Survey firms that map rivers, harbours and coasts need the bed of clear shallow water and the land beside it in one pass. Boats cannot reach the shallows, and crewed aircraft cost too much for short jobs. They need a six-rotor drone with a green-laser scanner that sees through the water surface. Two people bring it in a van, set it up on a quay or gravel bank and fly it.

The scanner must come off in the field within five minutes, with no more than one hand tool, so that other payloads can fly. Some of these look sideways, so in flight no landing gear may hang below the payload's underside. The pilot must be able to stop the rotors by radio, or by hand at the craft, even if the flight computer hangs. The scanner must record for the whole flight.

| Target or limit | Value |
|---|---|
| Sets a year | 100 |
| Cost to make a set; all tooling | €35,000; €150,000 |
| Width with propellers turning | 2.7 m at most |
| Standing height | 1.1 m at most |
| Longest piece when packed | 0.9 m |
| Mass ready to survey | 32 kg at most |
| Batteries and payload together | up to 20 kg |
| Take-off mass | up to 37 kg |
| Strength of the payload attachment | 20 kg |
| Survey flight, 20 % charge left | 20 min at least |
| Hard landing | 1 m/s at 37 kg, lift cut, on half the landing gear |
| Clearance under the scanner on the ground | 350 mm at least |
| Survey from 80 m at 5 m/s | strip 50 m wide, lines 0.15 m apart at most |
| Surroundings | air up to 40 °C, spray |
| Laser safety | IEC 60825-1, class 3B |

---

**Lift, width and flying time**

Three figures size the carrier: 37 kg at take-off, 2.7 m of width and 20 minutes. At 37 kg each of the six rotors holds 37 × 9.81 / 6 = 60 N. I want well over half as much again for gusts, so I choose 28-inch propellers that lift 108 N each at 4,800 rpm. Together they give 648 N against 363 N of weight.

With the motors on a radius of 840 mm, the tips pass 129 mm apart and the craft is 2,391 mm wide. Filling the whole 2.7 m would allow 32-inch propellers. At the same thrust these need about 3.5 × 32 / 28 = 4.0 N m, which is all that the motor has at its peak. Propellers of 24 inches make a smaller craft, but hover power rises as the diameter falls, and the flying time goes with it.

The mass budget is 24.5 kg: 11.5 for the carrier, 8.8 for batteries and 4.2 for the pod. Hovering then takes about 63 A at 44.4 V. Four six-cell packs of 17 Ah, two in series and two such strings in parallel, give 34 × 0.8 / 63 h = 26 minutes. One string would save 4.4 kg but fly only 17 minutes, and its 200 A protection would trip at full thrust, which takes 6 × 44 = 264 A. If the craft comes out at 28 kg, as my piece-by-piece estimate warns, two strings still give 21 minutes. With 24-inch propellers that would be 18.

Each rotor is driven directly. Full thrust needs 3.5 N m of the motor's 4 N m peak. Hovering at 37 kg needs 3.5 × 60 / 108 = 1.9 N m of its rated 2.5.

**Arms that come off**

An arm that reaches a motor at 840 mm has to leave the hub to pack within 0.9 m. A folding hinge would put play in the most heavily bent joint, so the arms plug in. An aluminium spigot, 44 by 33.4 mm, slides 59.5 mm into a broached socket with 0.04 mm of room on each side. One M4 screw draws it home, and power and signals mate blind inside. Full thrust bends the joint by 108 × (0.840 − 0.2335) = 65.5 N m. Coding pins keep an arm of one rotor hand out of a socket for the other. Each socket is screwed between two aluminium decks that stand 39 mm apart.

The motors hang under the arms, where the housing roofs them against spray and the wake leaves the arm clear. The raised legs then run below the propellers. With straight arms the gap in height would be about 10 mm, so the arms climb just outside the hub and the gap becomes a little over 70.

Carbon arms would be lighter and stiffer, but 600 a year laid by hand do not fit a €35,000 set. I mould two half shells in PA6-GF30 with 1.9 mm walls and bond them in a half lap. Four pairs of frames tie them together at the kinks. The 1,200 mouldings a year earn their two tools. The price is stiffness: how far the tips rise at full thrust is to be tested.

**Legs that rise and still take the landing**

Fixed skids fail the sideways view, so four legs swing up through 50 degrees. Raised, their toes lie about 90 mm above the pod's underside. Lowered, they hold it about 425 mm off the ground.

I let the leg tube be the spring. If it sinks 24 mm, two legs absorb 18.5 + 363 × 0.024 = 27 J, so each foot takes about 1.1 kN. With the toes sliding at a friction of 0.2, that puts 1,130 × (0.344 − 0.2 × 0.721) = about 225 N m on a leg's pivot. No light gearbox holds this, so a crank and link drive the leg, and with the leg down the crank rests 6 degrees past dead centre on a stop pin. The link carries 225 / 0.0256 = 8.8 kN and the gears carry none of it. Lifting a leg of 0.3 kg with its centre 0.4 m out takes 1.2 N m. The 1.5 N m worm gearmotor gives at least 3.3 N m through the linkage, even at the worst point of the stroke.

The tube is 7075, 30 by 20 mm, bent soft and then hardened to T6. I estimate 345 MPa in the hard landing and 455 on ice, against about 500 that it bears. Low-friction acetal toes slide outward and damp the bounce. The side plates of each drive end in tabs, which press on 4 mm doublers bonded and dowelled under both decks. The landing moment there, about 250 N m over 40.5 mm, makes 6.2 kN.

On ice, link and tabs take about 455 / 345 = 1.3 times the load: 8.8 × 1.3 = 11.4 kN in the link and 6.2 × 1.3 = 8.1 kN at the tabs. The link's eyes have 30 mm² beside their pins and see 380 MPa. That is about all that phosphor bronze bears, so the link is 17-4PH stainless steel, hardened to bear about 1,000. Unlike bronze, it needs grease on its pins. The two tabs of a drive, each 28 by 6 mm at the lower deck, bend at 8,100 × 40.5 / (2 × 784) = 209 MPa. 6061 bears about 275, which leaves little for a rougher touch, so these plates and their doublers are 7075-T6 like the tube. The bond of an upper doubler, 1,160 mm², shears at 7 MPa.

**The scanner and its heat**

An oscillating mirror has to stop and reverse at every line. A single spinning facet wastes seven-eighths of each turn. I use a four-facet pyramid at 750 rpm, which draws 50 lines a second. At 5 m/s they lie 0.10 m apart. Using 44 degrees of each facet gives a strip of 2 × 80 × tan 22° = 65 m from 80 m.

Laser and receiver must share one axis. A rhomboid prism therefore brings the beam down 42 mm in front of the receiver lens. Bench, three bulkheads, two side plates and the heat sink form a box. Its sides are screwed, then reamed and dowelled as a set, so the box goes back together as it was aligned.

The pod has its own 98 Wh battery, which lasts 49 minutes at 120 W and keeps motor noise out of the receiver. Two fans draw 7 l/s from nose to tail through three packs of folded fins. The 120 W warm that air by about 15 K, so in air of 40 °C the laser must be a cooled type that tolerates a base of 60 °C.

The pod hangs on a bayonet and is locked by a thumb screw; a small set screw takes up its play. Four rubber mounts of 20 N/mm carry the coupling. Under 20 kg they sink 196 / 80 = 2.5 mm, and they meet their snubbers at about 1.8 g.

**Making, wiring and putting together**

At 100 sets a year the process follows the count and the shape. Arm shells and feet are moulded. The pod cover is moulded too, for its boss and recesses, though 100 a year make its tool the hardest to earn back. Canopy and hub shell are formed from ABS sheet over cheap tools. Tail, vent and canopy brackets are sintered nylon without tools. Decks and side plates are laser-cut, and the bay is one folded sheet. Cheeks and doublers are cut by water jet, because a laser's heat leaves fine cracks in the edges of 7075. Stators, magnet rings, mirror, laser, batteries, connectors and electronic modules are bought.

Battery leads of 10 mm² meet on a board between the decks, which feeds each arm through a 60 A fuse. The pair of leads in each arm is twisted so that their fields cancel near the compass, which also stands out on a mast. Two stop chains run from the arming button and the radio receiver to the motor controllers, past the flight computer.

The hub is built from the lower deck up, then the leg drives and the bay go in. Arms, legs, batteries and canopy follow. Motor and controller drop out of an arm together after four screws. The canopy lifts off its magnets.

**Where each target stands**

Four changes called for below are not yet in the model: its feet have no sprung stroke of their own, its button is still reached from beneath the propellers, its scanner has no storage, and bushes and pins are still pressed into 7075.

- Volume: the processes suit 100 sets a year; that they can be built isn't shown until the hours of bonding and assembly are worked out.
- Cost and tooling: not costed. Before release, parts, labour and tools have to be added up against €35,000 and €150,000. Moulded arms, formed shells and tool-free small parts serve them.
- Width: met, 2,391 mm of 2,700. Standing height: met, about 980 mm of 1,100.
- Packed length: met, about 770 mm for an arm with its propeller off and 795 for a leg, of 900. Setting up by two people is to be tested: it takes 6 + 4 + 24 = 34 screws.
- Mass: met by the 24.5 kg budget, and by the 28 kg estimate, against 32; to be weighed.
- Batteries and payload, take-off mass: met for lift. Carrier and 20 kg make 31.5 kg of the 37, and even at 37 there is 1.8 times the thrust needed. Whether the moulded arms bear full thrust has to be worked out at their kinks, for warm, damp nylon.
- Attachment at 20 kg: met at rest with the payload centred, at 49 N on each mount rated for 120. Gusts and off-centre payloads are to be tested. A hard landing at 2 × 1,130 / 37 = 61 m/s² puts 20 × 61 / 4 = 305 N on each, of 600 as a shock; what the blow on the snubbers adds has to be worked out.
- Flying time: 26 minutes worked out, 21 if heavy; to be tested. Sprung feet, the moved button and the storage come on top of the 28 kg. Together they may add 1 kg at most, for at 29 kg only 26 × (24.5 / 29)^1.5 = 20 minutes are left.
- Recording for the whole flight: met for the battery, 49 minutes against 26 in the air; missed for storage, because none is in the model yet. Before release it must be added, and the data rate must settle its size.
- Hard landing: to be tested where the toes slide, missed where they stick. Ground that grips the toes with a friction above about 0.36 turns the leg into a strut and needs a gentler touch. A gravel bank can grip like that, so before release each foot needs a sprung stroke of its own that works without sliding; its force and length have to be worked out, and it adds mass. Link, tabs and doublers are sized for the higher load on ice. The tube has under a tenth in hand there, on an estimate, so its stress needs a closer sum.
- Clearance and raised landing gear: met with the scanner, about 425 mm where 350 are needed, and 90 mm. A payload that reaches less than about 105 mm below the coupling would sit above the toes. It hangs on a plain spacer between its roof and its coupling plug, as long as the depth that it lacks. The spacer is therefore made with that payload and is no part of this set. The sprung feet may lower the toes further, and the spacer then grows with them.
- Strip and line spacing: met, 65 m where 50 are needed, and 0.10 m where 0.15 are allowed. Depth through water is to be tested.
- Payload change: one small key; the time is to be tested.
- Independent stop: provided by radio, to be tested; missed by hand, because the button is reached from beneath the turning propellers. Before release it must move to the end of a boom between two arms, 1.3 m from the middle, where a hand stays about 0.35 m from the blades. The boom must come apart to pack within 0.9 m. Its mount on the hub, its stiffness in the rotors' wake and a joint that carries both stop chains have to be worked out. There is no main contactor, so the supply stays live.
- Air of 40 °C: to be tested. I estimate 56.5 °C at the laser's base, and 58 with its battery nearly flat, close under the cut-out.
- Spray: to be tested. Boards are varnished and panes sealed, but the bay's floor and both ends of the pod have open vents. Bushes and pins pressed into the 7075 of cheeks, doublers and leg tubes keep the metal round them stretched, and salt can turn that into cracks. Before release they must be bonded in with a little play instead, like the crank pins.
- Laser safety: key, remote interlock, shutter and emission light are there; conformity is to be tested.

design.py (build123d, millimetres) builds the pieces and their assembly, and ends with product, the parts list, where each made piece names the folder of its shop programs. Part 1 of 6:

FILE: design.py
"""Six-rotor carrier with retracting legs and a bathymetric lidar pod. +x is forward; z = 0 lies under the pod's feet."""

import functools
import math
from bisect import bisect
from collections import namedtuple
from itertools import accumulate

from build123d import *


# Fasteners
CLEAR = {2: 2.4, 2.5: 2.9, 3: 3.4, 4: 4.5, 5: 5.5}
PITCH = {2: 0.4, 2.5: 0.45, 3: 0.5, 4: 0.7, 5: 0.8, 6: 1, 8: 1.25}
CAP_HEAD = {2: (3.8, 2, 1.5), 2.5: (4.5, 2.5, 2), 3: (5.5, 3, 2.5), 4: (7, 4, 3)}  # across, high, key
BUTTON_HEAD = {3: (5.7, 1.65, 2), 4: (7.6, 2.2, 2.5)}
INSERT_D, INSERT_L, INSERT_HOLE_L = 4, 4, 6.5
SINK_D, CLINCH_HOLE, BEARING_PRESS, LEAD_IN = 6.72, 4.2, 0.008, 0.5
UP, DOWN = (0, 0, 1), (0, 0, -1)
Bore = namedtuple("Bore", "kind d at way depth blind pitch", defaults=[False, None])  # kind: drill, sink, ream or tap; pitch: if it is not coarse
BASE, HANG = (Align.CENTER, Align.CENTER, Align.MIN), (Align.CENTER, Align.CENTER, Align.MAX)

ARM_ANGLES = (30, 90, 150, 210, 270, 330)
MOTOR_R = 840
ARM_WALL, ARM_ROOT, ARM_LOW, ARM_HIGH, HOUSING_LOW = 1.9, 234, 355, 393, 389
ARM_ROWS = [  # keel x, z; crest x, z; half width at the seam; lean of the flank; keel corner; crest corner; blend
    (ARM_ROOT, ARM_LOW, ARM_ROOT, ARM_HIGH, 41, 0.8, 15, 14, 0),
    (292, ARM_LOW, 286, ARM_HIGH, 35, 0.8, 13, 12, 20),
    (366, ARM_LOW, 326, ARM_HIGH, 33, 1.5, 16, 16, 17),
    (421, 425, 396, 494, 33, 1.5, 16, 18, 17),
    (696, 417, 696, 465, 30, 1.2, 14, 16, 16),
    (730, 416, 730, 462, 42, 6, 14, 32, 14),
    (770, HOUSING_LOW, 770, 459, 57, 18, 5, 49, 8),
    (810, HOUSING_LOW, 810, 456, 71, 5.5, 3, 63, 22),
    (868, HOUSING_LOW, 873, 454, 72, 4.5, 3, 63, 30),
    (905, HOUSING_LOW, 916, 450, 45, 5, 3, 38, 16),
    (920, HOUSING_LOW + 2, 934, 440, 20, 4, 3, 15, 0)]
ARM_SEAM = [(200, 373), (337, 373, 26), (404, 461, 26), (700, 446, 200), (775, 437, 300), (980, 432)]
SEAM_STEP, SEAM_STEP_XS, SEAM_STEP_RUN = 3, (319, 359), 1.5  # the lower shell stands higher round the first kink
ARM_NOSE, WELL_R, WELL_TOP, LEDGE_R = 932, 59.5, 416, 51
ARM_RIBS, RIB_T, RIB_LAP = (470, 580, 685), 1.3, 4  # cross ribs of the upper shell
RIB_ROUND, RIB_GAP, WELL_ROUND = 0.6, 1.5, 1  # the roots of ribs and frames, how far these stand off the half lap, and the well's inside corners
ARM_FRAMES = [(326, 368, 382), (366, 378, 430), (396, 416, 470), (421, 437, 476)]  # one at each kink of crest and keel: x, and its window's floor and roof
FRAME_TIP, FRAME_LAP, FRAME_WINDOW, FRAME_DRAFT, GLUE_GAP = 1.2, 7.5, 17, 0.5, 0.1  # the two shells' frames are bonded face to face, and carry the kinks' pull across the seam
TONGUE_FROM, TONGUE_TO, TONGUE_T, TONGUE_H = 238, 700, 0.8, 4  # the seam is a half lap
SEAT_KEY = (1.6, 4, 3)  # clocks the motor seat in its well
LAMP_W, LAMP_X, LAMP_LOW = 12, 921, 420
LUG_SCREWS, POST_SCREWS = (265, 276), (214.5, 229.5)
LOCK_FOOT, LOCK_AXIS_Z, LIMITER_D = 3.5, 340, 5  # spacers through the shells and between lug and post let every screw clamp metal on metal
LUG_FOOT, LUG_BLOCK, POST_FOOT, POST_BLOCK = (241, 283, 24), (246, 258, 14, 333), (210, 234, 20), (218.5, 226, 12, 334)  # from, to, wide, lowest

ROOT_Z, SPIGOT_W, SPIGOT_H, SPIGOT_CORNER, SPIGOT_FROM, SPIGOT_TO = 374, 44.6, 34, 3.3, 174, 306
SPIGOT_SIDE, SPIGOT_DECK, SPIGOT_SKIM, KEY_W, KEY_H, KEY_PAD, KEY_PLAY, ROOT_LEAD_IN = 1.6, 1.8, 0.3, 10, 4, 4.2, 0.5, 0.8
SPIGOT_WINDOW, SPIGOT_WINDOW_XS = 18, (199, 223, 247, 271, 293)  # through both sides, on the neutral line
SOCKET_FROM, SOCKET_TO, SOCKET_H, SOCKET_W, SOCKET_FLANGE, SOCKET_PLAY = 160, 233.5, 39, 64, 4.5, 0.04
SOCKET_SCREW_Y, SOCKET_LOWER_SCREWS, SOCKET_UPPER_SCREWS, CONNECTOR_SCREW = 28, (166, 182), (166, 214), 167
SOCKET_WEB, SOCKET_EAR, SOCKET_WINDOW = SPIGOT_W / 2 + 1.5, 6, (197, 34, 32, 6)  # the window in its roof: x, long, wide, corner
RECEPTACLE_PLAY, RECEPTACLE_PAD = 0.15, 24  # it stands clear all round, and its screw draws a pad of that width against the socket's roof
CONTACTS = [(-11, 1, 5), (11, 1, 5), (-3, 4, 1.5), (3, 4, 1.5), (-3, -2, 1.5), (3, -2, 1.5)]  # y, z, across
PLUG_FLANGE, CODING_AT, CODING_D = 1, (16, 8), 3.5  # the coding pins stand on opposite sides for the two hands of rotor, and meet if an arm is in the wrong socket

# Rotors
BELL_D, BELL_LOW, BELL_FLOOR, BELL_RIM, BELL_TOP, BELL_BORE = 100, 378, 379.3, 386, 388.5, 94
BELL_SLOTS, SLOT_Z, SLOT_H, SLOT_SPAN, SLOT_CUTTER, SLOT_DEPTH = 10, 381, 3, 12, 20, 5
ADAPTER_D, ADAPTER_LOW, PROP_PILOT, PROP_CIRCLE = 31, 364, 10, 23  # the usual face for 28 inch propellers: 10 pilot, four M3 on 23
ADAPTER_WAIST = (28.5, 367, 371)  # across, from, to
RING_BORE, RING_TOP, MAGNET_T, MAGNETS = 97, 400, 2, 42
STATOR_D, STATOR_LOW, STATOR_H, STATOR_BORE, STATOR_YOKE, STATOR_TEETH, COIL_END = 92, 389, 10, 30, 68, 36, 3.5
ROTOR_BEARING = (12, 24, 6, 15.8)  # 6901: bore, outside, wide, inner ring
BASE_LOW, FLANGE_LOW, FLANGE_TOP, FLANGE_D, MOTOR_CIRCLE = 386, 407.6, 411, 117.6, 110
BASE_WINDOWS = [(35, 0, 32), (35, 61, 32), (35, -61, 32), (42, 105, 20), (42, -105, 20), (45, 160, 14), (45, -160, 14)]  # radius, angle, across
SHAFT_COLLAR, SHAFT_PRESS, SHAFT_SLIP, SHAFT_HOLLOW, CAP_T = 15, 0.04, 0.01, 8, 2.5  # the cap clamps both inner rings and their spacer on the collar; its screw is thread-locked
PRELOAD_GAP = 0.9  # the room of a wave washer behind the outer ring that slides
SEAT_D, SEAT_BORE, SEAT_LUG, SEAT_CHAMFER = 117.4, 108, 5, 0.8  # the chamfer clears the well's round corner
CONTROLLER, CONTROLLER_X, CONTROLLER_EARS = (26, 50, 13), -25, 29
# The arm's loom ends in a socket over the well, and the controller's plug mates as motor and controller are lifted in. The holder is bonded with a motor base as its jig.
WELL_PLUG, WELL_PLUG_X, WELL_SOCKET, WELL_SOCKET_Z, WELL_HOLDER_TOP, WELL_HOLDER_WALL = (10, 26, 19), -32, (14, 30, 16), 421, 426, 1.8
TWIST_LAY, TWIST_R = 80, 2.6  # the two supply leads are twisted, so that their fields cancel

# Propellers: the standard 28 x 9.2 inch, in foam-cored carbon
PROP_PITCH, PROP_HUB_D, PROP_HUB_H, PROP_EDGE, PROP_PLATE_D, PROP_PLATE_T = 234, 32, 8, 0.8, 30, 2
PROP_Z = ADAPTER_LOW - PROP_HUB_H / 2
BLADE_ROWS = [  # radius, leading edge, trailing edge, back, face, share of the pitch angle, blend
    (7, 12, -12, 3, 3, 0, 0), (24, 13, -13, 3.2, 2.8, 0, 10), (62, 21, -28, 4, 0.8, 0.8, 25), (115, 25, -40, 4, 0, 1, 40),
    (220, 20, -31, 3, 0, 1, 60), (325, 11, -19, 1.8, 0, 1, 24), (355.5, -1, -11, 0.8, 0, 1, 0)]
PROP_PHASES = (72, 149, 85, 90, 25, 68)

RIM_Z, CANOPY_WALL, SHELL_WALL = 369, 1.1, 1.5
CANOPY_DRUM = [(0, 350), (230, 350), (225, 440, 200), (205, 570), (0, 570)]
CANOPY_ROOF_R, CANOPY_TOP, CANOPY_EDGE, CANOPY_CORNER = 2000, 552, 8, 90
FLANK_FRONT, FLANK_REAR, FLANK_TURN = 146, 124, 33
CANOPY_FLANK, CANOPY_FLANK_LEAN, SHOULDER_Z, SHOULDER_RISE, SHOULDER_SLOPE = 172, 7.5, 424, 7, 40
CANOPY_NOSE, NOSE_Z, NOSE_LEAN, NOSE_R = 229, 410, 15, 560  # the tail mirrors the nose
HOOD_END, HOOD_HALF, HOOD_TOP, HOOD_CORNER = 255, 47.5, 406, 24
SHELL_LOW, SHELL_TOP, TROUGH_LOW, TROUGH_HALF = 335, 373, 353, 44
SHELL_DISH = [(0, SHELL_LOW), (188, SHELL_LOW, 3), (191, 347, 8), (214, 355.5, 14), (225, 366, 12), (226, 395), (0, 395)]
ROOT_FILLET = 2

# Full thrust pushes each socket 1.55 kN into the upper deck: it is a ring truss, and six posts tie it to the lower one.
DECK_T, LOWER_DECK_T, LOWER_DECK_R, UPPER_DECK_R, DECK_FINGER, DECK_BAR, DECK_POST_D = 2, 1.5, 188, 172, 221, 14, 6
DECK_RING, DECK_BAND, LOWER_DECK_RING, LOWER_DECK_BAND, DECK_EYE = 146, 138, 132, 128, 96  # where the windows end: between the sockets, and in front of them
LOWER_DECK_Z, UPPER_DECK_Z = ROOT_Z - SOCKET_H / 2 - LOWER_DECK_T, ROOT_Z + SOCKET_H / 2
POWER_BOARD_R, POWER_HOLE_R, SERVICE_BOARD, SERVICE_HOLES, BOARD_T, STANDOFF = 90, 78, (100, 80), (45, 35), 1.6, 6
BATTERY, BATTERY_PITCH, TRAY_T, TRAY_FLANGE, TRAY_BEND = (200, 58.5, 90), 60, 1, 14, 1
BATTERY_YS = [(k - 1.5) * BATTERY_PITCH for k in range(4)]
TRAY_SCREWS, STRAP_XS, STRAP_W, STRAP_T, TRAY_PAD, TRAY_PAD_XS = (110, 108), (-55, 55), 25, 1.5, (14, 234, 3), (-91, 0, 91)  # the pads lift the packs clear of the screw heads
CATCH_ANGLES, CATCH_R, CATCH_D, CATCH_H, MAGNET_SINK, KEEPER_T, CATCH_PAD = (60, 180, 300), 200, 16, 4.5, 0.3, 1.5, (32, 16)
MAGNET_ANGLES = [a + 30 for a in ARM_ANGLES]  # a magnet in every gap between arms: the three keepers hold whichever way the canopy is put on
FINGER_HALF, GUIDE_PLAY, GUIDE_FLARE, GUIDE_LOW = 9, 0.4, 6, 378  # a flared guide on each bracket finds the magnet's finger before the canopy's rim lands
PACK_PLUG, PACK_PLUG_AT = (18, 22, 10), (102, 0, 70)
STOP_PAD, PACK_PAD, SEAL_SPAN = (10, 150, 5), (14, 70, BATTERY_PITCH - BATTERY[1]), 32  # the pads take up the packs' scatter and leave them room to swell
FEED_PADS, PACK_PADS, SIGNAL_PLUG_R, RIM_PLUG_R = (80, 11), (44, 9), 72, 89  # on the distribution board
RIM_PLUGS, STOP_PLUG_SIDE = {"controller": 300, "radio stop": 60, "stop button": 120}, 5  # each of the two stop chains has its own plugs, side by side
SERVICE_FEED, SERVICE_LEG_PLUG, SERVICE_END_PLUG = 4, (27, 34), (45, 8)
BOARD_HOLES = (3.2, 1.8, 4.4, 5.4)  # for screws, and wires of 1, 4 and 10 mm2

BAY_LOW, BAY_T, BAY_BEND, BAY_HALF_L, BAY_HALF_W = 258, 1, 1, 180, 163
CORNER_ANGLE, CORNER_FACE, CHIN, SEAM_GAP, RELIEF_W, RELIEF_H = 40, 176, 28, 0.3, 0.5, 3.2
VENT_SLOT, BAY_FAN_X, FAN_GRILLE = (130, 10, 151), 126, (40, 42, 14)  # long, wide, y
FAN_SIZE, FAN_PITCH, FAN_HOLE, BAY_FAN_T = 40, 32, 3.5, 10
CAMERA_Z, CAMERA_BEZEL, CAMERA_RECESS, CAMERA_BODY, CAMERA_LENS, UNIT_EARS = 305, (52, 32, 12), (34, 28, 11), (24, 24, 22), 17, 22
FINDER_FRAME, FINDER_WINDOW, FINDER_BODY = (62, 30, 1), (36, 15, 2), (34, 14, 16)
SWITCH_Z, SWITCH_D = 308, 16  # the arming switch in the tail
CONTROLLER_BOX, PAD_T, CONTROLLER_AT = (84, 45, 30), 3, (0, -110)  # flight controller and radios hang under the lower deck
RADIO_BOX, RADIO_SPOTS, SATELLITE_AT = (56, 32, 14), [(0, 128), (0, 92)], (0, 118)  # telemetry and control; the satellite receiver stands on the bay's floor
PORT, PORT_PITCH, CONTROLLER_PORTS, RADIO_JACKS = (4, 6, 4.5), 8, [(x, y) for y in (10, -10) for x in (-27, -9, 9, 27)], [(18, 0), (-18, 0)]  # a keyed socket: deep, wide, high
STRIP_ANGLES, STRIP_FROM, STRIP_TO, STRIP_SPAN = (300, 120, 0, 180), 196, 208, 24  # two antennas for each radio look out and down through the plastic hub shell
MAST_ROOT, MAST_ANGLE, MAST_T, MAST_FOOT, MAST_FOOT_T, MAST_SCREW_XS, MAST_SCREW_ZS = 74, 65, 12, (56, 89, 264, 333), 4, (61, 84), (269, 328)
STAY_SCREW_Y = 147  # a stay ties the wall behind the mast to the lower deck
MAST_SIDE = [(-12, 275), (52, 275, 4), (85, 305, 4), (90, 412, 20), (116, 432), (84, 432), (63, 414, 10), (60, 322, 3), (-12, 322)]
MAST_WALL, MAST_WAY, MAST_HATCH, MAST_HATCH_AT, MAST_HATCH_SCREWS = 2, 7.8, (42, 40, 5), (35, 299), (15, 14)  # the leads of antenna and compass are threaded through here
ANTENNA_OUT, ANTENNA_Z, ANTENNA_D, ANTENNA_H, ANTENNA_SCREWS = 104, 438, 104, 26, 34  # the compass is in the antenna, far from the supply leads

# Payload mount. The pod swings at 17 Hz on dampers and spider; 20 kg sags 2.5, meets the snubbers at 1.8 g, and stresses the spider to 41 MPa a g
POST_XY, POST_D, POST_STEM, SPIDER_Z, SPIDER_T = 114, 8, 6, 232, 6
DAMPER_D, DAMPER_HOLE, DAMPER_LIP, DAMPER_HUB, DAMPER_WEB, DAMPER_RISE, DAMPER_SAG = 24, 20, 1.5, 9, 2.5, 3, 0.6  # cone mounts, drawn as the pod's weight bends them
DAMPER_SEAT_T, DAMPER_SEAT = 1.5, [(-25, 18, 8), (13, 36, 3)]  # a plate bonded on the floor spreads each damper's load: outward from the post, half width, corner
WASHER_D, WASHER_T, SNUB_GAP = 25, 1.5, 4  # the washers are wider than the floor's holes, and end the travel on the dampers' rubber rims
SPIDER_TIP, SPIDER_ROOT, SPIDER_RIBS, SPIDER_CROSS = 12, 48, (8, 5), 96
COUPLING_D, COUPLING_LOW, COUPLING_BORE, COUPLING_DEEP, COUPLING_SCREWS, COAX_WAY = 62, 197, 40, 24, 16, 12
COUPLING_PORTS = [(0, 14, 13, 221, 2.5), (270, 14, 5, 225, 1.5)]  # angle, wide, high, z, deep
COUPLING_WELLS, COUPLING_WELL_ANGLES = (7, 25.5, 29), (68, 90, 112, 180, 202, 248, 292)  # lightening holes in its wall, under the spider: across, radius, deep
COUPLING_SEAM, PORT_COVER_T, PORT_SCREW, SNUG_SCREW = (217.5, 1, 0.4), 1, (4, 217.5), (6, 203)  # seam: z, wide, deep; a screw at that angle and z takes up the plug's play
LOCK_PIN_D, LOCK_DOG, LOCK_PIN_Z, LOCK_PIN_ANGLE = 6, 5, 209, 150  # its dog point enters the plug's near wall only
BAYONET_D, BAYONET_L, BAYONET_TURN = 4, 14, 24  # one pin and one flared slot: the pod goes in one way, and hangs before it is locked
JACK_D, JACK_SHOULDER = 9, 211  # the concentric connector mates as the pod is lifted in
JACK_STALK, JACK_MATE, SINK_SOCKET_D, LEAD_GROOVE = 6, 4.5, 12, (7, 4)  # its other end mates with a socket in the heat sink, so coupling plug and tail come off with no lead on them
PLUG_LOW, PLUG_STEM, PLUG_SKIRT, PLUG_SKIRT_Z, PLUG_NECK, PLUG_BORE, PLUG_FLOOR, PLUG_SCREWS, POD_COAX_WAY = 162, 32, 66, 178, 51, 33, 180, 8, 8

# Legs, drawn along +x in their own middle plane, raised
LEG_CORNERS, LEG_OFFSET, LEG_SWING = [(40, 1), (140, -1), (220, 1), (320, -1)], 20, 50  # angle, and the side that it is offset to
PIVOT = (190, 294)
# Each leg is a spring whose toes slide outward, and their friction damps it. Landing at 1 m/s and 37 kg on two feet with the lift cut, it takes 1.1 kN and 345 MPa of the 500 that it bears (455 on ice).
TUBE_W, TUBE_H, TUBE_CORNER, TUBE_WALL, TUBE_FLATS = 30, 20, 5, 1, 1.3
TUBE_START, BEND_R = 198, 80  # the bends are eased to four times the depth
LEG_RUNS = [(34, 32), (50, -61), (328, 20), (204, 0)]  # straight, then the bend after it
LEG_KEY_X, LEG_KEY, LEG_PLUG_L, TUBE_LEAD_IN = 206, (2.5, 24), 33, 0.8  # a plug backs the clamped end; the pin through both runs in the clamp's slit, so the leg fits one way up
FOOT_SLEEVE, FOOT_WALL, FOOT_DROP, ANKLE_X, ANKLE_L, FOOT_SCREW, FOOT_LUG = 36, 2.6, 42, 20, 12, (-28, 17.3), 6
FOOT_PLAY = 0.05  # its screw draws the slit sleeve shut
FOOT_ROUND, TOE_ROUND, FOOT_RELIEF, FOOT_STOP = 1.3, 0.9, 0.6, 2  # the sleeve grips the tube's four flats: its round corners run clear, and the tube stops on a rib across its floor
TOE_OUT, TOE_HALF, TOE_STUD, TOE_STUD_L, TOE_FLOOR = 44, 41, 4, 6, 4.5  # the toes end in hard glides: with a friction over 0.36 they would stick, and the leg would be a strut
TOE_SHAPES = [([(18, 1.5), (41, 36), (32, 45), (4, 15), (4, 1.5)], 13, 0.3), ([(27, 33), (58, 33), (58, 49), (27, 49)], 16, 0.3)]  # outline, thickness, draft
TOE_POCKET = [(16.7, 4.2), (37.5, 36), (60, 36), (60, 46), (30, 46), (30, 39), (10.5, 17.5), (12, 15), (12, 4.2)]
ANKLE_POCKET = [(4.1, -10), (16, -10), (20.3, -13.5), (25.8, -7), (26.3, 20), (3.6, 20)]
KNUCKLE_R, SOCKET_END, SOCKET_HALF, PIVOT_D, PIVOT_PRESS = 13, 226, 17.9, 8, 0.02
CLAMP_X, CLAMP_Z, CLAMP_HALF, CLAMP_SLIT = 219.5, 312, 8, 3
PLATE_T, PLATE_HALF, PLATE_LOW, PLATE_TOP, PLATE_ROW, PLATE_PITCH, PLATE_SCREW_Z = 3, 39, 265, 333, 33, 7, 318
EAR_LOW, EAR_TOP, WINDOW_HALF = 272, 312, 25.2
PLATE_HOLES, PLATE_SLOT, PLATE_SLOT_AT, PLATE_SLOT_LEAN = 9, (14, 3), (25, 324.5), 42  # a row of holes up each side, with a screw at each end; a slanted slot across each upper corner

# Leg drive: a built-up crank between two cheeks pulls the socket's horn through a link, and locks past dead centre
CHEEK_Y, CHEEK_T, TAB_FROM, TAB_TOP_FROM, TAB_TO, TAB_PLAY, TAB_FIT, TAB_SCREWS = 22, 6, 127, 139, 155, 0.2, 0.12, (143.5, 151)
DOUBLER_T, DOUBLER_HALF, DOUBLER_RIM, DOUBLER_DOWEL, DOUBLER_DOWEL_AT = 4, 29, 5.5, (4, 6), (141, 13)
HORN, HORN_ANGLE, HORN_R, HORN_HALF, HORN_ROOT, HORN_PIN, FORK_HALF, FORK_FLOOR = 28, 218, 6, 10, 179, 6, 2.8, 175.5
CRANK_AT, CRANK, CRANK_HUB, CRANK_TIP, CRANK_T, CRANK_GAP, CRANK_JOURNAL, OVER_CENTRE = (158, 318), 12.25, 8.5, 7, 13, 3.3, 10, 6
CRANK_PIN, CRANK_PIN_L, CRANK_PLAY, SET_SCREW_Z = 8, 32, 0.04, 8  # the pin is bonded, so that no hoop stress stays in the 7075
LINK, LINK_T, LINK_EYE, STOP_PIN, STOP_PIN_L = 31, 5, 7, 4, 16
END_SWITCH_D, END_SWITCH_PITCH, SWITCH_REACH, SWITCH_LEAD = 5, 0.5, 8, 19  # the standard M5 x 0.5 barrel of IEC 60947-5-2 proximity switches
GEARBOX, GEARBOX_END, GEARBOX_HOLES, GEAR_SHAFT, GEAR_SHAFT_OUT, GEAR_FLAT = (46, 32, 25), 14.5, [(-25, -9), (-25, 9), (8, -9), (8, 9)], 6, 18.5, 2.5

# Pod covers
POD_WALL, NOSE_WALL, POD_FLOOR, POD_NOSE, POD_TAIL, POD_NOSE_LEAN, HOUSING_INSET, HOUSING_WALL = 2, 2.5, 19.5, 184, -163, 6, 2.4, 1.8
POD_ROWS = [  # x; half width and height of the shoulder; roof; half width and height of the bilge; belly; blend
    (190, 63, 120, 126, 48, 30, 19, 0),
    (135, 76, 139, 156, 62, 32, 16, 50),
    (45, 79, 150, 179, 70, 37, 16, 60),
    (-60, 80.2, 151, 178, 72, 43, 18, 60),
    (-125, 80.8, 149, 169, 73, 48, 23.5, 30),
    (-176, 81, 145, 158, 74, 52.5, 28, 0)]
COVER_EDGE = [(62, 190), (46, 165), (8, 146), (-62, 120), (-117, 88), (-150, 55), (-166, 20)]  # where the cover ends, seen from the side
COVER_BELLY_END, COVER_LAP = -124, 4
COVER_ROUND = 1  # its inside corners
HOOP_OUTSIDE, HOOP_INSIDE = [(68, 3, 20), (73.4, 46, 120), (73.4, 64)], [(63, 8, 16), (70.8, 46), (72.4, 64)]
HOOP_SIDE = [(-170, 3), (-139, 3), (-136, 22, 14), (-100, 64), (-170, 64)]
WINDOW_BOSS = [(4.5, 2.4), (11, 3.8), (18, 6.2), (24, 10.5)]  # height, and how far it stands out round the windows
POD_FEET, FOOT_T = [(105, 40.5), (105, -40.5), (-153, 43), (-153, -43)], 3
VENT_MOUTH, VENT_DEEP, VENT_TAPER, VENT_WALL = [(44, -101, 13), (59.5, -3, 5)], 22, 7, 1.8
VENT_SHIELD, SHIELD_DEEP, SHIELD_R, VENT_SLOTS, VENT_PITCH, NOSE_ROUND = [(33, -88, 8), (42, -16, 6)], 4, 200, 14, 5.4, 1.5
WINDOW_X, POD_CAMERA_X, KEYHOLE_R, KEYHOLE_TAIL, WINDOW_PLATE_T = 105, 36, 46, (14, 25), 5
MAIN_PANE, CAMERA_PANE, PANE_T, PANE_LEDGE, PANE_SEAL = 74, 24, 3, 3, 2
WINDOW_SCREWS = [(134, 29), (134, -29), (76, 29), (76, -29), (21, 18), (21, -18)]
POD_BATTERY, POD_BATTERY_Z, SLEEVE_SCREWS, DOOR, DOOR_SCREW_Y = (77, 76, 42), 83, (29, 13), (106, 52, 2), 47
TAIL_PORTS, TAIL_PORT_Z, TAIL_VENT = (56, -56, -31), 128, (12.5, 131, 59, 4.4)  # button, data port and the laser's key switch; the slots' middle, length and width
BATTERY_RIB = (24, 3, 2)  # y, wide, high: the pack goes in one way only
DOCK, DOCK_Z, DOCK_EARS = (36, 10), 50, 26  # the tail's leads end in a drawer connector, which mates as the tail slides home

# Pod chassis and scanner
BENCH_LOW, BENCH_TOP, BENCH_FROM, BENCH_TO, CHASSIS_HALF, CHASSIS_TOP, BULKHEAD_T, SHEET_T = 24, 29, -74, 142, 45, 111, 5, 1.5
BENCH_FOOT, BULKHEAD_XS, BULKHEAD_SCREW_Y, SIDE_SCREW_ZS = 7, (-74, 60, 126), 39, (44, 98)
BENCH_POCKETS = [(-43.5, 36, 43, 11), (37, 33, 38, 17)]  # along each side: x, y, long, wide
SCAN_Z, BEAM_Z, LASER_Z = 70, 50, 92
MIRROR_D, MIRROR_FROM, MIRROR_TO, MIRROR_FACETS, MIRROR_RECESS, MIRROR_BORE, MIRROR_SLIP = 76, 93, 123, 4, (46, 10), 6, 0.02  # bonded on its shaft: a press would bow the facets
SCAN_BEARING, SCAN_BEARING_XS = (8, 16, 5, 10.6), (119, 151)  # 688
SCAN_D, SCAN_PILOT, SCAN_END, SCAN_CAP_RIM, SCAN_CAP_END, SCAN_SCREW_R, SCAN_STATOR_X = 52, 30, 153, 156.5, 158.5, 23.2, 137.5
SCAN_STATOR, SCAN_ROTOR = (40, 25.5, 8), (24.7, 17, 12)
ENCODER, ENCODER_EARS = (28, 7), 19
BARREL_D, BARREL_FROM, BARREL_TO, BARREL_BORE, FILTER_D, FILTER_T = 30, 16, 76, 23, 30, 3
LENS_D, LENS_T, LENS_R, BACK_FOCUS, DETECTOR_X, DETECTOR_FACE = 25, 4.9, 25.85, 46.8, 15, 3  # the detector slides in the barrel to find the focus
LENS_SEAT = DETECTOR_X + DETECTOR_FACE + BACK_FOCUS
BEAM_WAY, BEAM_COLLAR = 60, (62, 67)  # a foam collar from pane to bench keeps the cooling air off the optics
HOLDER, HOLDER_Z, HOLDER_SCREW_Y, PRISM_SEAT, PRISM = (14, 28, 12), 78, 9, 12, 6
PRISM_X = BULKHEAD_XS[1] + BULKHEAD_T + PRISM_SEAT
SINK_TO, SINK_BASE, SPINE_WALL, SPINE_ROOF = 56, 5, 2, 6
# Three packs of folded fins, one of them in the spine, take all of the fans' 7 l/s and keep the laser's base under its cut-out in air of 40 C
FIN_T, FIN_PITCH, FIN_H, FIN_COUNT, FINS_TO, FIN_BANK_Y = 0.2, 1.55, 38, 18, 46, 29.5
SINK_SIDE_SCREWS, LASER, LASER_X, LASER_SCREWS, LASER_SEAT = (-62, -10, 44), (112, 52, 34), -6, (44, 8.5), 3.3
POD_FAN_Y, POD_FAN_Z, POD_FAN_T, FAN_THROAT, BRACKET_END, BRACKET_TOP = 21, 135.5, 20, 34, 133, 156.5
POD_BOARD, POD_BOARD_AT, POD_BOARD_HOLES, POD_STANDOFF = (76, 72), (-25, 72), (33.5, 31.5), 6
POD_PLUGS = {"battery": (23, 11), "button": (33, -12), "laser": (-23, -15), "instruments": (-23, 11), "left fan": (-24, 31), "right fan": (-16, 31), "interlock": (23, 31), "watch": (-13, -31)}
POWER_PLUG_L = 17  # the three power plugs lie flat, and their leads leave along the board
MODULE, MODULE_EARS, COMPUTER_AT, CABLE_PORT = (72, 44, 12), 26, (82, 72), (26, 62, 16)
MODULE_PORTS, LASER_PORTS = (5, 2, [(28, 14)]), (20, 32)  # sockets in each module's rear, front and top; the x of the laser's power and trigger sockets
DOWEL, SINK_DOWELS, SIDE_DOWEL_Z = (3, 8), (-36, 20), 71
LASER_DOWEL, LASER_SLOT = 30, 4  # the laser sits on one dowel by a hole, and on the other by a slot that points at the first
BAFFLE_X, BAFFLE_T, HOOD_T = 66, 6, 1.4  # a baffle round the fans and a hood on each outer bank of fins make all the air pass from nose to tail
NAVIGATOR, NAVIGATOR_X = (42, 44, 16), -43

# Standard parts
PUSH_FLANGE, PUSH_THREAD, PUSH_BODY, PUSH_TABS = 18, 15, 26, 7
BUSH_PRESS = 0.04


def sin(degrees):
    return math.sin(math.radians(degrees))


def cos(degrees):
    return math.cos(math.radians(degrees))


def tan(degrees):
    return math.tan(math.radians(degrees))


def polar(radius, degrees):
    return radius * cos(degrees), radius * sin(degrees)


def turned(point, degrees):
    return point[0] * cos(degrees) - point[1] * sin(degrees), point[0] * sin(degrees) + point[1] * cos(degrees)


def corners(x, y):
    return [(x, y), (-x, y), (-x, -y), (x, -y)]


def mirrored(half):
    """A closed outline from its half, mirrored about the second axis."""
    return [*half, *[(-p[0], *p[1:]) for p in reversed(half) if p[0]]]


def octagon(w, h, corner):
    return mirrored([(w / 2 - corner, -h / 2), (w / 2, corner - h / 2), (w / 2, h / 2 - corner), (w / 2 - corner, h / 2)])


def outline(points):
    """A face through (x, y) or (x, y, corner radius) points."""
    if sum(a[0] * b[1] - a[1] * b[0] for a, b in zip(points, [*points[1:], points[0]])) < 0:
        points = points[::-1]
    face = Face(Wire.make_polygon([p[:2] for p in points]))
    for x, y, radius in (p for p in points if len(p) == 3 and p[2] > 0):
        face = face.fillet_2d(radius, [min(face.vertices(), key=lambda v: (v.X - x) ** 2 + (v.Y - y) ** 2)])
    return face


def inset(points, by):
    """An anticlockwise outline moved in; its corner radii follow."""
    out = []
    for a, b, c in zip([points[-1], *points], points, [*points[1:], points[0]]):
        u, v = (Vector(b[:2]) - Vector(a[:2])).normalized(), (Vector(c[:2]) - Vector(b[:2])).normalized()
        p = Vector(b[:2]) + Vector(-u.Y - v.Y, u.X + v.X) * (by / (1 + u.dot(v)))
        out.append((p.X, p.Y, *([b[2] - math.copysign(1, u.cross(v).Z) * by] if len(b) == 3 else [])))
    return out


def prism(points, start, end, plane=Plane.XY):
    """An outline drawn on a plane and extruded along its normal from start to end."""
    return Solid.extrude(plane.offset(start) * outline(points), plane.z_dir * (end - start))


def lathe(points):
    """A half section of (radius, z) points revolved about z."""
    return Solid.revolve(Plane.XZ * outline(points), 360, Axis.Z)


def block(x0, x1, y0, y1, z0, z1):
    return Solid.make_box(abs(x1 - x0), abs(y1 - y0), abs(z1 - z0), Plane((min(x0, x1), min(y0, y1), min(z0, z1))))


def rod(d, start, way, length):
    return Solid.make_cylinder(d / 2, length, Plane(start, z_dir=way))


def cutters(holes):
    """What a list of holes takes away. Under a blind thread the tap drill goes three pitches deeper."""
    out = []
    for h in holes:
        out.append(rod(h.d, Vector(h.at) - Vector(h.way) * 0.2, h.way, h.depth + (0.2 if h.blind else 0.4)))
        if h.kind == "sink":
            out.append(Solid.make_cone(SINK_D / 2, h.d / 2, (SINK_D - h.d) / 2, Plane(h.at, z_dir=h.way)))
        if h.blind and h.kind == "tap":
            out.append(rod(h.d - PITCH[h.d], h.at, h.way, h.depth + 3 * PITCH[h.d]))
    return out


def ring_of(radius, count, first=0):
    return [polar(radius, first + 360 * k / count) for k in range(count)]


def facing(point, way):
    """A place whose z axis looks that way: the head of a screw that bears at the point."""
    return Location(Plane(point, z_dir=way))


def blended(rows, step, far):
    """Rows at even steps along a control polygon of rows; the last size of a row is how far its corner is blended."""
    mix = lambda a, b, t: [u + (v - u) * t for u, v in zip(a, b)]
    fine = [rows[0][:-1]]
    for a, b, c in zip(rows, rows[1:], rows[2:]):
        p, q = mix(b[:-1], a, min(b[-1] / far(a, b), 0.5)), mix(b[:-1], c, min(b[-1] / far(b, c), 0.5))
        fine += [mix(mix(p, b, k / 24), mix(b[:-1], q, k / 24), k / 24) for k in range(25)]
    fine.append(rows[-1][:-1])
    run = [0, *accumulate(far(a, b) + 1e-9 for a, b in zip(fine, fine[1:]))]
    count = round(run[-1] / step)
    spots = [(min(bisect(run, s := run[-1] * k / count), len(run) - 1), s) for k in range(count + 1)]
    return [mix(fine[i - 1], fine[i], (s - run[i - 1]) / (run[i] - run[i - 1])) for i, s in spots]


def seam_height(x):
    a, b = next((a, b) for a, b in zip(ARM_SEAM, ARM_SEAM[1:]) if x <= b[0])
    return a[1] + (b[1] - a[1]) * (x - a[0]) / (b[0] - a[0])


def seam_side(side, reach=130):
    """All that lies above (1) or below (-1) the seam of the two shells."""
    level, (root, (x, z, radius), crest, *rest), (start, end) = 540 if side > 0 else 310, ARM_SEAM, SEAM_STEP_XS
    slope = math.degrees(math.atan2(crest[1] - z, crest[0] - x))
    last = Vector(end, seam_height(end)) + Vector(turned((-SEAM_STEP_RUN, SEAM_STEP), slope))
    step = [(start, z), (start + SEAM_STEP_RUN, z + SEAM_STEP), (x - SEAM_STEP * tan(slope / 2), z + SEAM_STEP, radius - SEAM_STEP), (last.X, last.Y), (end, seam_height(end))]
    return prism([root, *step, crest, *rest, (rest[-1][0], level), (root[0], level)], -reach, reach, Plane.XZ)


def arm_stations():
    return blended(ARM_ROWS, 9, lambda a, b: math.hypot(math.dist(a[:2], b[:2]) + math.dist(a[2:4], b[2:4]), 2 * (a[4] - b[4])) / 2)


@functools.cache
def arm_body(side, wall=0.0):
    """The upper (1) or lower (-1) half of the arm, carried on past the seam; with a wall, the room inside it."""
    rows, past = arm_stations(), 5 + SEAM_STEP * (side < 0)
    if wall:
        back = wall / (rows[-1][0] - rows[-2][0])
        rows[-1] = [u + (v - u) * back for u, v in zip(rows[-1], rows[-2])]
        rows[0] = [v - (k in (0, 2)) for k, v in enumerate(rows[0])]
    sections = []
    for k, (xb, zb, xt, zt, half, lean, keel, crest) in enumerate(rows):
        before, after, i = rows[max(k - 1, 0)], rows[min(k + 1, len(rows) - 1)], 1 + side
        skin, other = (Vector(xt, 0, zt), Vector(xb, 0, zb))[::side]
        inward, along = (other - skin).normalized(), Vector(after[i] - before[i], 0, after[i + 1] - before[i + 1])
        deep = min((d / 4 for d in range(8, 240)), key=lambda d: abs((p := skin + inward * d).Z - seam_height(p.X))) + past
        top = wall / along.normalized().cross(inward).length
        half -= wall * math.hypot(1, (after[4] - before[4]) / along.length)
        at = lambda y, d: skin + inward * d + Vector(0, y, 0)
        if side < 0:
            half += lean * past / deep
            r = max(keel - 0.6 * wall, 1.5)
            flank = lambda s: [at(s * half, deep), at(s * (half - lean * (1 - r / deep)), top + r)]
            corner = lambda s: [flank(s)[1], at(s * (half - lean), top), at(s * (half - lean - r), top)]
            edges = [Edge.make_line(*flank(1)), Edge.make_bezier(*corner(1)), Edge.make_line(corner(1)[2], corner(-1)[2]), Edge.make_bezier(*corner(-1)[::-1]), Edge.make_line(*flank(-1)[::-1])]
        else:
            rise, r = min(crest, deep - past - 1) - 0.6 * wall, min(crest - wall, half - 3)
            flank = lambda s: [at(s * (half + 0.15), deep), at(s * (half - 0.03 * (deep - past - rise)), top + rise - 0.4 * wall)]
            corner = lambda s: [flank(s)[1], at(s * (half - 1), top + 0.35 * rise), at(s * (half - 0.45 * r), top), at(s * (half - r), top)]
            edges = [Edge.make_line(*flank(1)), Edge.make_bezier(*corner(1)), Edge.make_line(corner(1)[3], corner(-1)[3]), Edge.make_bezier(*corner(-1)[::-1]), Edge.make_line(*flank(-1)[::-1])]
        sections.append(Wire([*edges, Edge.make_line(flank(-1)[0], flank(1)[0])]))
    body = Solid.make_loft(sections)
    return body.split(Plane((ARM_NOSE - wall, 0, seam_height(ARM_NOSE)), z_dir=(1, 0, tan(5))), Keep.BOTTOM) if side > 0 else body


def motor_well(wall=0.0):
    """The well that takes the motor from below, or with a wall the hump that it makes inside the shell."""
    r, low, top = WELL_R + wall, HOUSING_LOW - 2 if not wall else HOUSING_LOW + 0.5, WELL_TOP + wall
    flank = lambda z: (r - (z - low) * tan(1), z)
    foot = [(r + 2, low), (r + 2, HOUSING_LOW + wall - 0.3), (*flank(HOUSING_LOW + wall + 0.3), WELL_ROUND)] if wall else [flank(low)]
    steel = [(0, top)] if wall else [(LEDGE_R, top), (LEDGE_R, top + ARM_WALL), (0, top + ARM_WALL)]
    well, (deep, wide, high) = lathe([(0, low), *foot, (*flank(top), WELL_ROUND + wall), *steel]), SEAT_KEY
    return Pos(MOTOR_R, 0) * (well if wall else well - block(-WELL_R - 1, deep - SEAT_D / 2 - 0.3, -wide / 2, wide / 2, top - high, top + 1))


def lamp_notch():
    """Widest at the seam, so that both shells draw."""
    rim = lambda grow, z: (Pos(0, 0, z) * outline([(LAMP_X - grow, -LAMP_W / 2 - grow, 3), (950, -LAMP_W / 2 - grow), (950, LAMP_W / 2 + grow), (LAMP_X - grow, LAMP_W / 2 + grow, 3)])).outer_wire()
    return Solid.make_loft([rim(0, LAMP_LOW), rim(0.2, seam_height(LAMP_X)), rim(0, 453)], ruled=True)


@functools.cache
def seam_edge():
    """The seam's outer edge on one side, seen from above."""
    spots = []
    for xb, zb, xt, zt, half, *_ in arm_stations():
        share = min((k / 200 for k in range(201)), key=lambda k: abs(zb + (zt - zb) * k - seam_height(xb + (xt - xb) * k)))
        spots.append((xb + (xt - xb) * share, half))
    return spots


def seam_band(inside, high, past=0.0):
    """What lies so far inside the seam's outer edges, up to that height over the seam, along the half lap."""
    edge = [(x, half - inside) for x, half in seam_edge() if x < TONGUE_TO + 25]
    left, right = (Edge.make_spline([(x, s * y, 340) for x, y in edge]) for s in (1, -1))
    plan = Face(Wire([left, Edge.make_line(left @ 1, right @ 1), right, Edge.make_line(right @ 0, left @ 0)]))
    ends = block(TONGUE_FROM - past, TONGUE_TO + past, -60, 60, 345, 495)
    return Solid.extrude(plan, (0, 0, 160)) & (Pos(0, 0, high) * seam_side(-1) & Pos(0, 0, -0.5) * seam_side(1) & ends)


def rib_shape(x, side, lap, clear):
    """A rib's outline across the arm: it joins its own shell's flanks that far clear of the half lap, and reaches past the seam between the other's."""
    seam, half = seam_height(x), min(seam_edge(), key=lambda p: abs(p[0] - x))[1] - ARM_WALL - RIB_GAP
    root = seam + side * clear + TONGUE_H * (side > 0)
    return prism(mirrored([(half - 0.9, seam - side * lap), (half, root), (half + 5, root), (half + 5, seam + side * 70)]), x - 4, x + 4, Plane.YZ)


def rib_roots(shell, xs):
    """Where the ribs and frames at those places meet a shell's curved inside."""
    sides = shell.faces().filter_by(GeomType.PLANE).filter_by(lambda f: abs(f.normal_at().X) > cos(2) and any(abs(f.center().X - x) < 3 for x in xs))
    return sides.edges().filter_by(GeomType.BSPLINE)


def arm_ribs():
    """Cross ribs of the upper shell, along the straight run."""
    ribs = []
    for x in ARM_RIBS:
        seam = seam_height(x)
        wedge = prism([(x - RIB_T / 2 + 0.2, seam - RIB_LAP - 1), (x + RIB_T / 2 - 0.2, seam - RIB_LAP - 1), (x + RIB_T / 2 + 0.2, seam + 40), (x - RIB_T / 2 - 0.2, seam + 40)], -40, 40, Plane.XZ)
        ribs.append(wedge & rib_shape(x, 1, RIB_LAP, 5) & arm_body(1, ARM_WALL / 2))
    return [rib.solid() for rib in ribs]

def arm_frames(side):
    """The upper (1) or lower (-1) shell's halves of the frames in the crank."""
    frames, lean = [], tan(FRAME_DRAFT)
    for x, floor, roof in ARM_FRAMES:
        seam = seam_height(x)
        tip, root = seam - side * (FRAME_LAP + 1), seam + side * 72
        face = lambda z: x + side * GLUE_GAP / 2 - (z - seam) * lean
        wedge = prism([(face(tip), tip), (face(root), root), (face(tip) + side * (FRAME_TIP + abs(root - tip) * lean), root), (face(tip) + side * FRAME_TIP, tip)], -40, 40, Plane.XZ)
        window = prism(mirrored([(FRAME_WINDOW + 0.6, tip - side), (FRAME_WINDOW - 0.6, roof if side > 0 else floor, 6)]), x - 5, x + 5, Plane.YZ)
        own = arm_body(side, ARM_WALL / 2) & wedge & seam_side(side)
        frames.append(((own + (wedge & seam_side(-side))) & rib_shape(x, side, FRAME_LAP, 4)) - window)
    return [frame.solid() for frame in frames]


def arm_shell_holes():
    return [Bore("drill", LIMITER_D + 0.2, (x, 0, ARM_LOW + ARM_WALL), DOWN, ARM_WALL) for x in LUG_SCREWS]


def make_arm_lower_shell():
    with BuildPart() as shell:
        add(arm_body(-1))
        add(seam_side(1), mode=Mode.SUBTRACT)
        add(arm_body(-1, ARM_WALL) - motor_well(ARM_WALL), mode=Mode.SUBTRACT)
        add([motor_well(), lamp_notch()], mode=Mode.SUBTRACT)
        add(seam_band(ARM_WALL - GLUE_GAP - TONGUE_T, TONGUE_H) - seam_band(ARM_WALL - GLUE_GAP, TONGUE_H + 1, 1))  # the tongue
        add(arm_frames(-1))
        fillet(rib_roots(shell, [x for x, *_ in ARM_FRAMES]), RIB_ROUND)
        add(cutters(arm_shell_holes()), mode=Mode.SUBTRACT)
    return shell.part


def make_arm_upper_shell():
    with BuildPart() as shell:
        add(arm_body(1))
        add(seam_side(-1), mode=Mode.SUBTRACT)
        add([arm_body(1, ARM_WALL), lamp_notch()], mode=Mode.SUBTRACT)
        add(seam_band(ARM_WALL - 2 * GLUE_GAP - TONGUE_T, TONGUE_H + GLUE_GAP, 0.5), mode=Mode.SUBTRACT)  # the rebate
        add([*arm_ribs(), *arm_frames(1)])
        fillet(rib_roots(shell, [*ARM_RIBS, *(x for x, *_ in ARM_FRAMES)]), RIB_ROUND)
    return shell.part


def make_tip_lens():
    nose, slope = ARM_ROWS[-1], (ARM_ROWS[-1][2] - ARM_ROWS[-1][0]) / (ARM_ROWS[-1][3] - ARM_ROWS[-1][1])
    face = lambda z: nose[0] + slope * (z - nose[1]) + 1.2
    half = LAMP_W / 2 - 0.1
    with BuildPart() as lens:
        add(prism([(LAMP_X + 0.1, -half, 3), (945, -half), (945, half), (LAMP_X + 0.1, half, 3)], LAMP_LOW + 0.1, 460))
        add(prism([(LAMP_X, LAMP_LOW), (face(LAMP_LOW), LAMP_LOW), (face(434), 434), (face(434) - 0.6, 442, 4), (LAMP_X, 448.5)], -10, 10, Plane.XZ), mode=Mode.INTERSECT)
        add(rod(5.2, (LAMP_X, 0, LAMP_LOW + 12), (1, 0, 0), 8.2), mode=Mode.SUBTRACT)  # pocket for the lamp
    return lens.part


def keyed_section(w, h, corner, key_w, key_h):
    """The outline of the arm root about its own middle: chamfered, with a keyway underneath."""
    return mirrored([(key_w / 2, key_h - h / 2), (key_w / 2, -h / 2), *octagon(w, h, corner)[:4]])


def spigot_section():
    """Outside and hollow, as extruded. Only the skimmed faces fit; corners and keyway run clear."""
    inside = keyed_section(SPIGOT_W - 2 * SPIGOT_SIDE, SPIGOT_H - 2 * SPIGOT_DECK, SPIGOT_CORNER - 1, KEY_W + 4, KEY_H + KEY_PAD - SPIGOT_DECK)
    return keyed_section(SPIGOT_W, SPIGOT_H, SPIGOT_CORNER, KEY_W + 2 * KEY_PLAY, KEY_H), inside


def spigot_fit():
    """The outline of the skimmed end."""
    return keyed_section(SPIGOT_W - 2 * SPIGOT_SKIM, SPIGOT_H - 2 * SPIGOT_SKIM, SPIGOT_CORNER - 2 * SPIGOT_SKIM, KEY_W + 2 * KEY_PLAY, KEY_H - SPIGOT_SKIM)


def flare(points, x, grow, run, plane=Plane.YZ):
    """An outline at x on a plane's normal, which widens by grow over that run."""
    rims = [(plane.offset(at) * outline(shape)).outer_wire() for at, shape in ((x, points), (x + run, inset(points, -grow)))]
    return Solid.make_loft(rims, ruled=True)


def socket_section():
    w, h, web = SOCKET_W / 2, SOCKET_H / 2, SOCKET_WEB
    outside = mirrored([(w, -h), (w, SOCKET_FLANGE - h), (web, SOCKET_FLANGE - h), (web, h - SOCKET_FLANGE), (w, h - SOCKET_FLANGE), (w, h)])
    return outside, keyed_section(*(size - 2 * SPIGOT_SKIM + 2 * SOCKET_PLAY for size in (SPIGOT_W, SPIGOT_H)), SPIGOT_CORNER - 1.1, KEY_W, KEY_H - SPIGOT_SKIM - KEY_PLAY)


def spigot_holes():
    return [Bore("tap", 3, (x, 0, KEY_H - SPIGOT_H / 2), UP, KEY_PAD) for x in LUG_SCREWS] + [
        Bore("drill", SPIGOT_WINDOW, (x, SPIGOT_W / 2, 0), (0, -1, 0), SPIGOT_W) for x in SPIGOT_WINDOW_XS]


def make_root_spigot():
    outside, inside = spigot_section()
    with BuildPart() as spigot:
        add(prism(outside, ARM_ROOT + 1, SPIGOT_TO, Plane.YZ))
        add(prism(spigot_fit(), SPIGOT_FROM + ROOT_LEAD_IN, ARM_ROOT + 1, Plane.YZ))
        add(flare(spigot_fit(), SPIGOT_FROM + ROOT_LEAD_IN, -ROOT_LEAD_IN, -ROOT_LEAD_IN))
        add(prism(inside, SPIGOT_FROM, SPIGOT_TO, Plane.YZ), mode=Mode.SUBTRACT)
        add(cutters(spigot_holes()), mode=Mode.SUBTRACT)
    return spigot.part


def socket_holes():
    h, floor = SOCKET_H / 2, (SOCKET_H - SPIGOT_H) / 2
    return [*(Bore("tap", 4, (x, s * SOCKET_SCREW_Y, -h), UP, SOCKET_FLANGE) for x in SOCKET_LOWER_SCREWS for s in (1, -1)),
            *(Bore("tap", 4, (x, s * SOCKET_SCREW_Y, h), DOWN, SOCKET_FLANGE) for x in SOCKET_UPPER_SCREWS for s in (1, -1)),
            *(Bore("tap", 3, (x, 0, -h), UP, floor + KEY_H) for x in POST_SCREWS), Bore("drill", CLEAR[3], (CONNECTOR_SCREW, 0, h), DOWN, floor + 1)]


def socket_scallops():
    """Where the flanges are cut back to the web, between the screws' ears: from, to, and upper (1) or lower (-1)."""
    (inner, outer), past = SOCKET_UPPER_SCREWS, SOCKET_TO + SOCKET_EAR
    return [(inner + SOCKET_EAR, outer - SOCKET_EAR, 1), (outer + SOCKET_EAR, past, 1), (SOCKET_LOWER_SCREWS[1] + SOCKET_EAR, past, -1)]


def make_arm_socket():
    outside, inside = socket_section()
    with BuildPart() as socket:
        add(prism(outside, SOCKET_FROM, SOCKET_TO, Plane.YZ))
        add([prism(inside, SOCKET_FROM, SOCKET_TO, Plane.YZ), *cutters(socket_holes())], mode=Mode.SUBTRACT)
        add(flare(inside, SOCKET_TO - ROOT_LEAD_IN, ROOT_LEAD_IN, ROOT_LEAD_IN), mode=Mode.SUBTRACT)
        add([block(x0, x1, s * SOCKET_WEB, s * SOCKET_W, 0, flange * SOCKET_H) for x0, x1, flange in socket_scallops() for s in (1, -1)], mode=Mode.SUBTRACT)
        with BuildSketch(), Locations((SOCKET_WINDOW[0], 0)):
            RectangleRounded(*SOCKET_WINDOW[1:])
        extrude(amount=SOCKET_H, mode=Mode.SUBTRACT)
    return socket.part


def coding_holes():
    return [rod(CODING_D, (SOCKET_FROM, s * CODING_AT[0], CODING_AT[1]), (1, 0, 0), 30) for s in (1, -1)]


def make_arm_plug():
    with BuildPart() as plug:
        add(prism(inset(spigot_section()[1], 0.1), SPIGOT_FROM, SPIGOT_FROM + 10, Plane.YZ))
        add(prism(inset(spigot_fit(), ROOT_LEAD_IN), SPIGOT_FROM - PLUG_FLANGE, SPIGOT_FROM, Plane.YZ))
        add([rod(d, (SPIGOT_FROM - 8, y, z), (1, 0, 0), 22) for y, z, d in CONTACTS])
        add(coding_holes(), mode=Mode.SUBTRACT)
    return plug.part


def make_coding_pin():
    """z = 0 lies on the connector's face."""
    r = CODING_D / 2 + 0.01
    with BuildPart() as pin:
        add(lathe([(0, -8), (r, -8), (r, 0), (r - 0.4, 0), (r - 0.4, 7.5), (r - 0.9, 9), (0, 9)]))
    return pin.part


def make_arm_receptacle():
    bore, face = socket_section()[1], SPIGOT_FROM - PLUG_FLANGE - 0.3
    with BuildPart() as receptacle:
        add(prism(inset(bore, RECEPTACLE_PLAY), SOCKET_FROM, face, Plane.YZ))
        add(block(SOCKET_FROM, face, -RECEPTACLE_PAD / 2, RECEPTACLE_PAD / 2, 0, max(z for _, z in bore)))
        add([rod(d, (SPIGOT_FROM - 9, y, z), (1, 0, 0), 10) for y, z, d in CONTACTS], mode=Mode.SUBTRACT)
        add([rod(d, (SOCKET_FROM - 4, y, z), (1, 0, 0), 5) for y, z, d in CONTACTS])
        add([rod(3, (CONNECTOR_SCREW, 0, SPIGOT_H / 2), DOWN, 9), *coding_holes()], mode=Mode.SUBTRACT)
    return receptacle.part


def lock_holes(foot_top, screws, lug, kind):
    across = Bore(kind, 4 if kind == "tap" else CLEAR[4], (lug[1], 0, LOCK_AXIS_Z - foot_top), (-1, 0, 0), lug[1] - lug[0])
    return [*(Bore("drill", CLEAR[3], (x, 0, -LOCK_FOOT), UP, LOCK_FOOT) for x in screws), across]


def lock_fitting(foot_top, foot, lug, holes):
    """An oval foot under z = 0 with a lug hanging from it."""
    with BuildPart() as fitting:
        with BuildSketch(), Locations(((foot[0] + foot[1]) / 2, 0)):
            SlotOverall(foot[1] - foot[0], foot[2])
        extrude(amount=-LOCK_FOOT)
        with BuildSketch(), Locations(((lug[0] + lug[1]) / 2, 0)):
            RectangleRounded(lug[1] - lug[0], lug[2], 2)
        extrude(amount=lug[3] - foot_top)
        add(cutters(holes), mode=Mode.SUBTRACT)
    return fitting.part


def lug_holes():
    return lock_holes(ARM_LOW, LUG_SCREWS, LUG_BLOCK, "drill")


def post_holes():
    return lock_holes(TROUGH_LOW, POST_SCREWS, POST_BLOCK, "tap")


def make_lock_lug():
    return lock_fitting(ARM_LOW, LUG_FOOT, LUG_BLOCK, lug_holes())


def make_lock_post():
    return lock_fitting(TROUGH_LOW, POST_FOOT, POST_BLOCK, post_holes())


def bell_section():
    spigot = RING_BORE / 2 - 0.02
    return [(ROTOR_BEARING[0] / 2, ADAPTER_LOW), (ADAPTER_D / 2, ADAPTER_LOW), (ADAPTER_D / 2, BELL_LOW), (BELL_D / 2, BELL_LOW), (BELL_D / 2, BELL_RIM),
            (spigot, BELL_RIM), (spigot, BELL_TOP), (BELL_BORE / 2, BELL_TOP), (BELL_BORE / 2, BELL_FLOOR), (ROTOR_BEARING[0] / 2, BELL_FLOOR)]


def bell_holes():
    return [Bore("tap", 3, (*p, ADAPTER_LOW), UP, 8, True) for p in ring_of(PROP_CIRCLE / 2, 4, 45)]
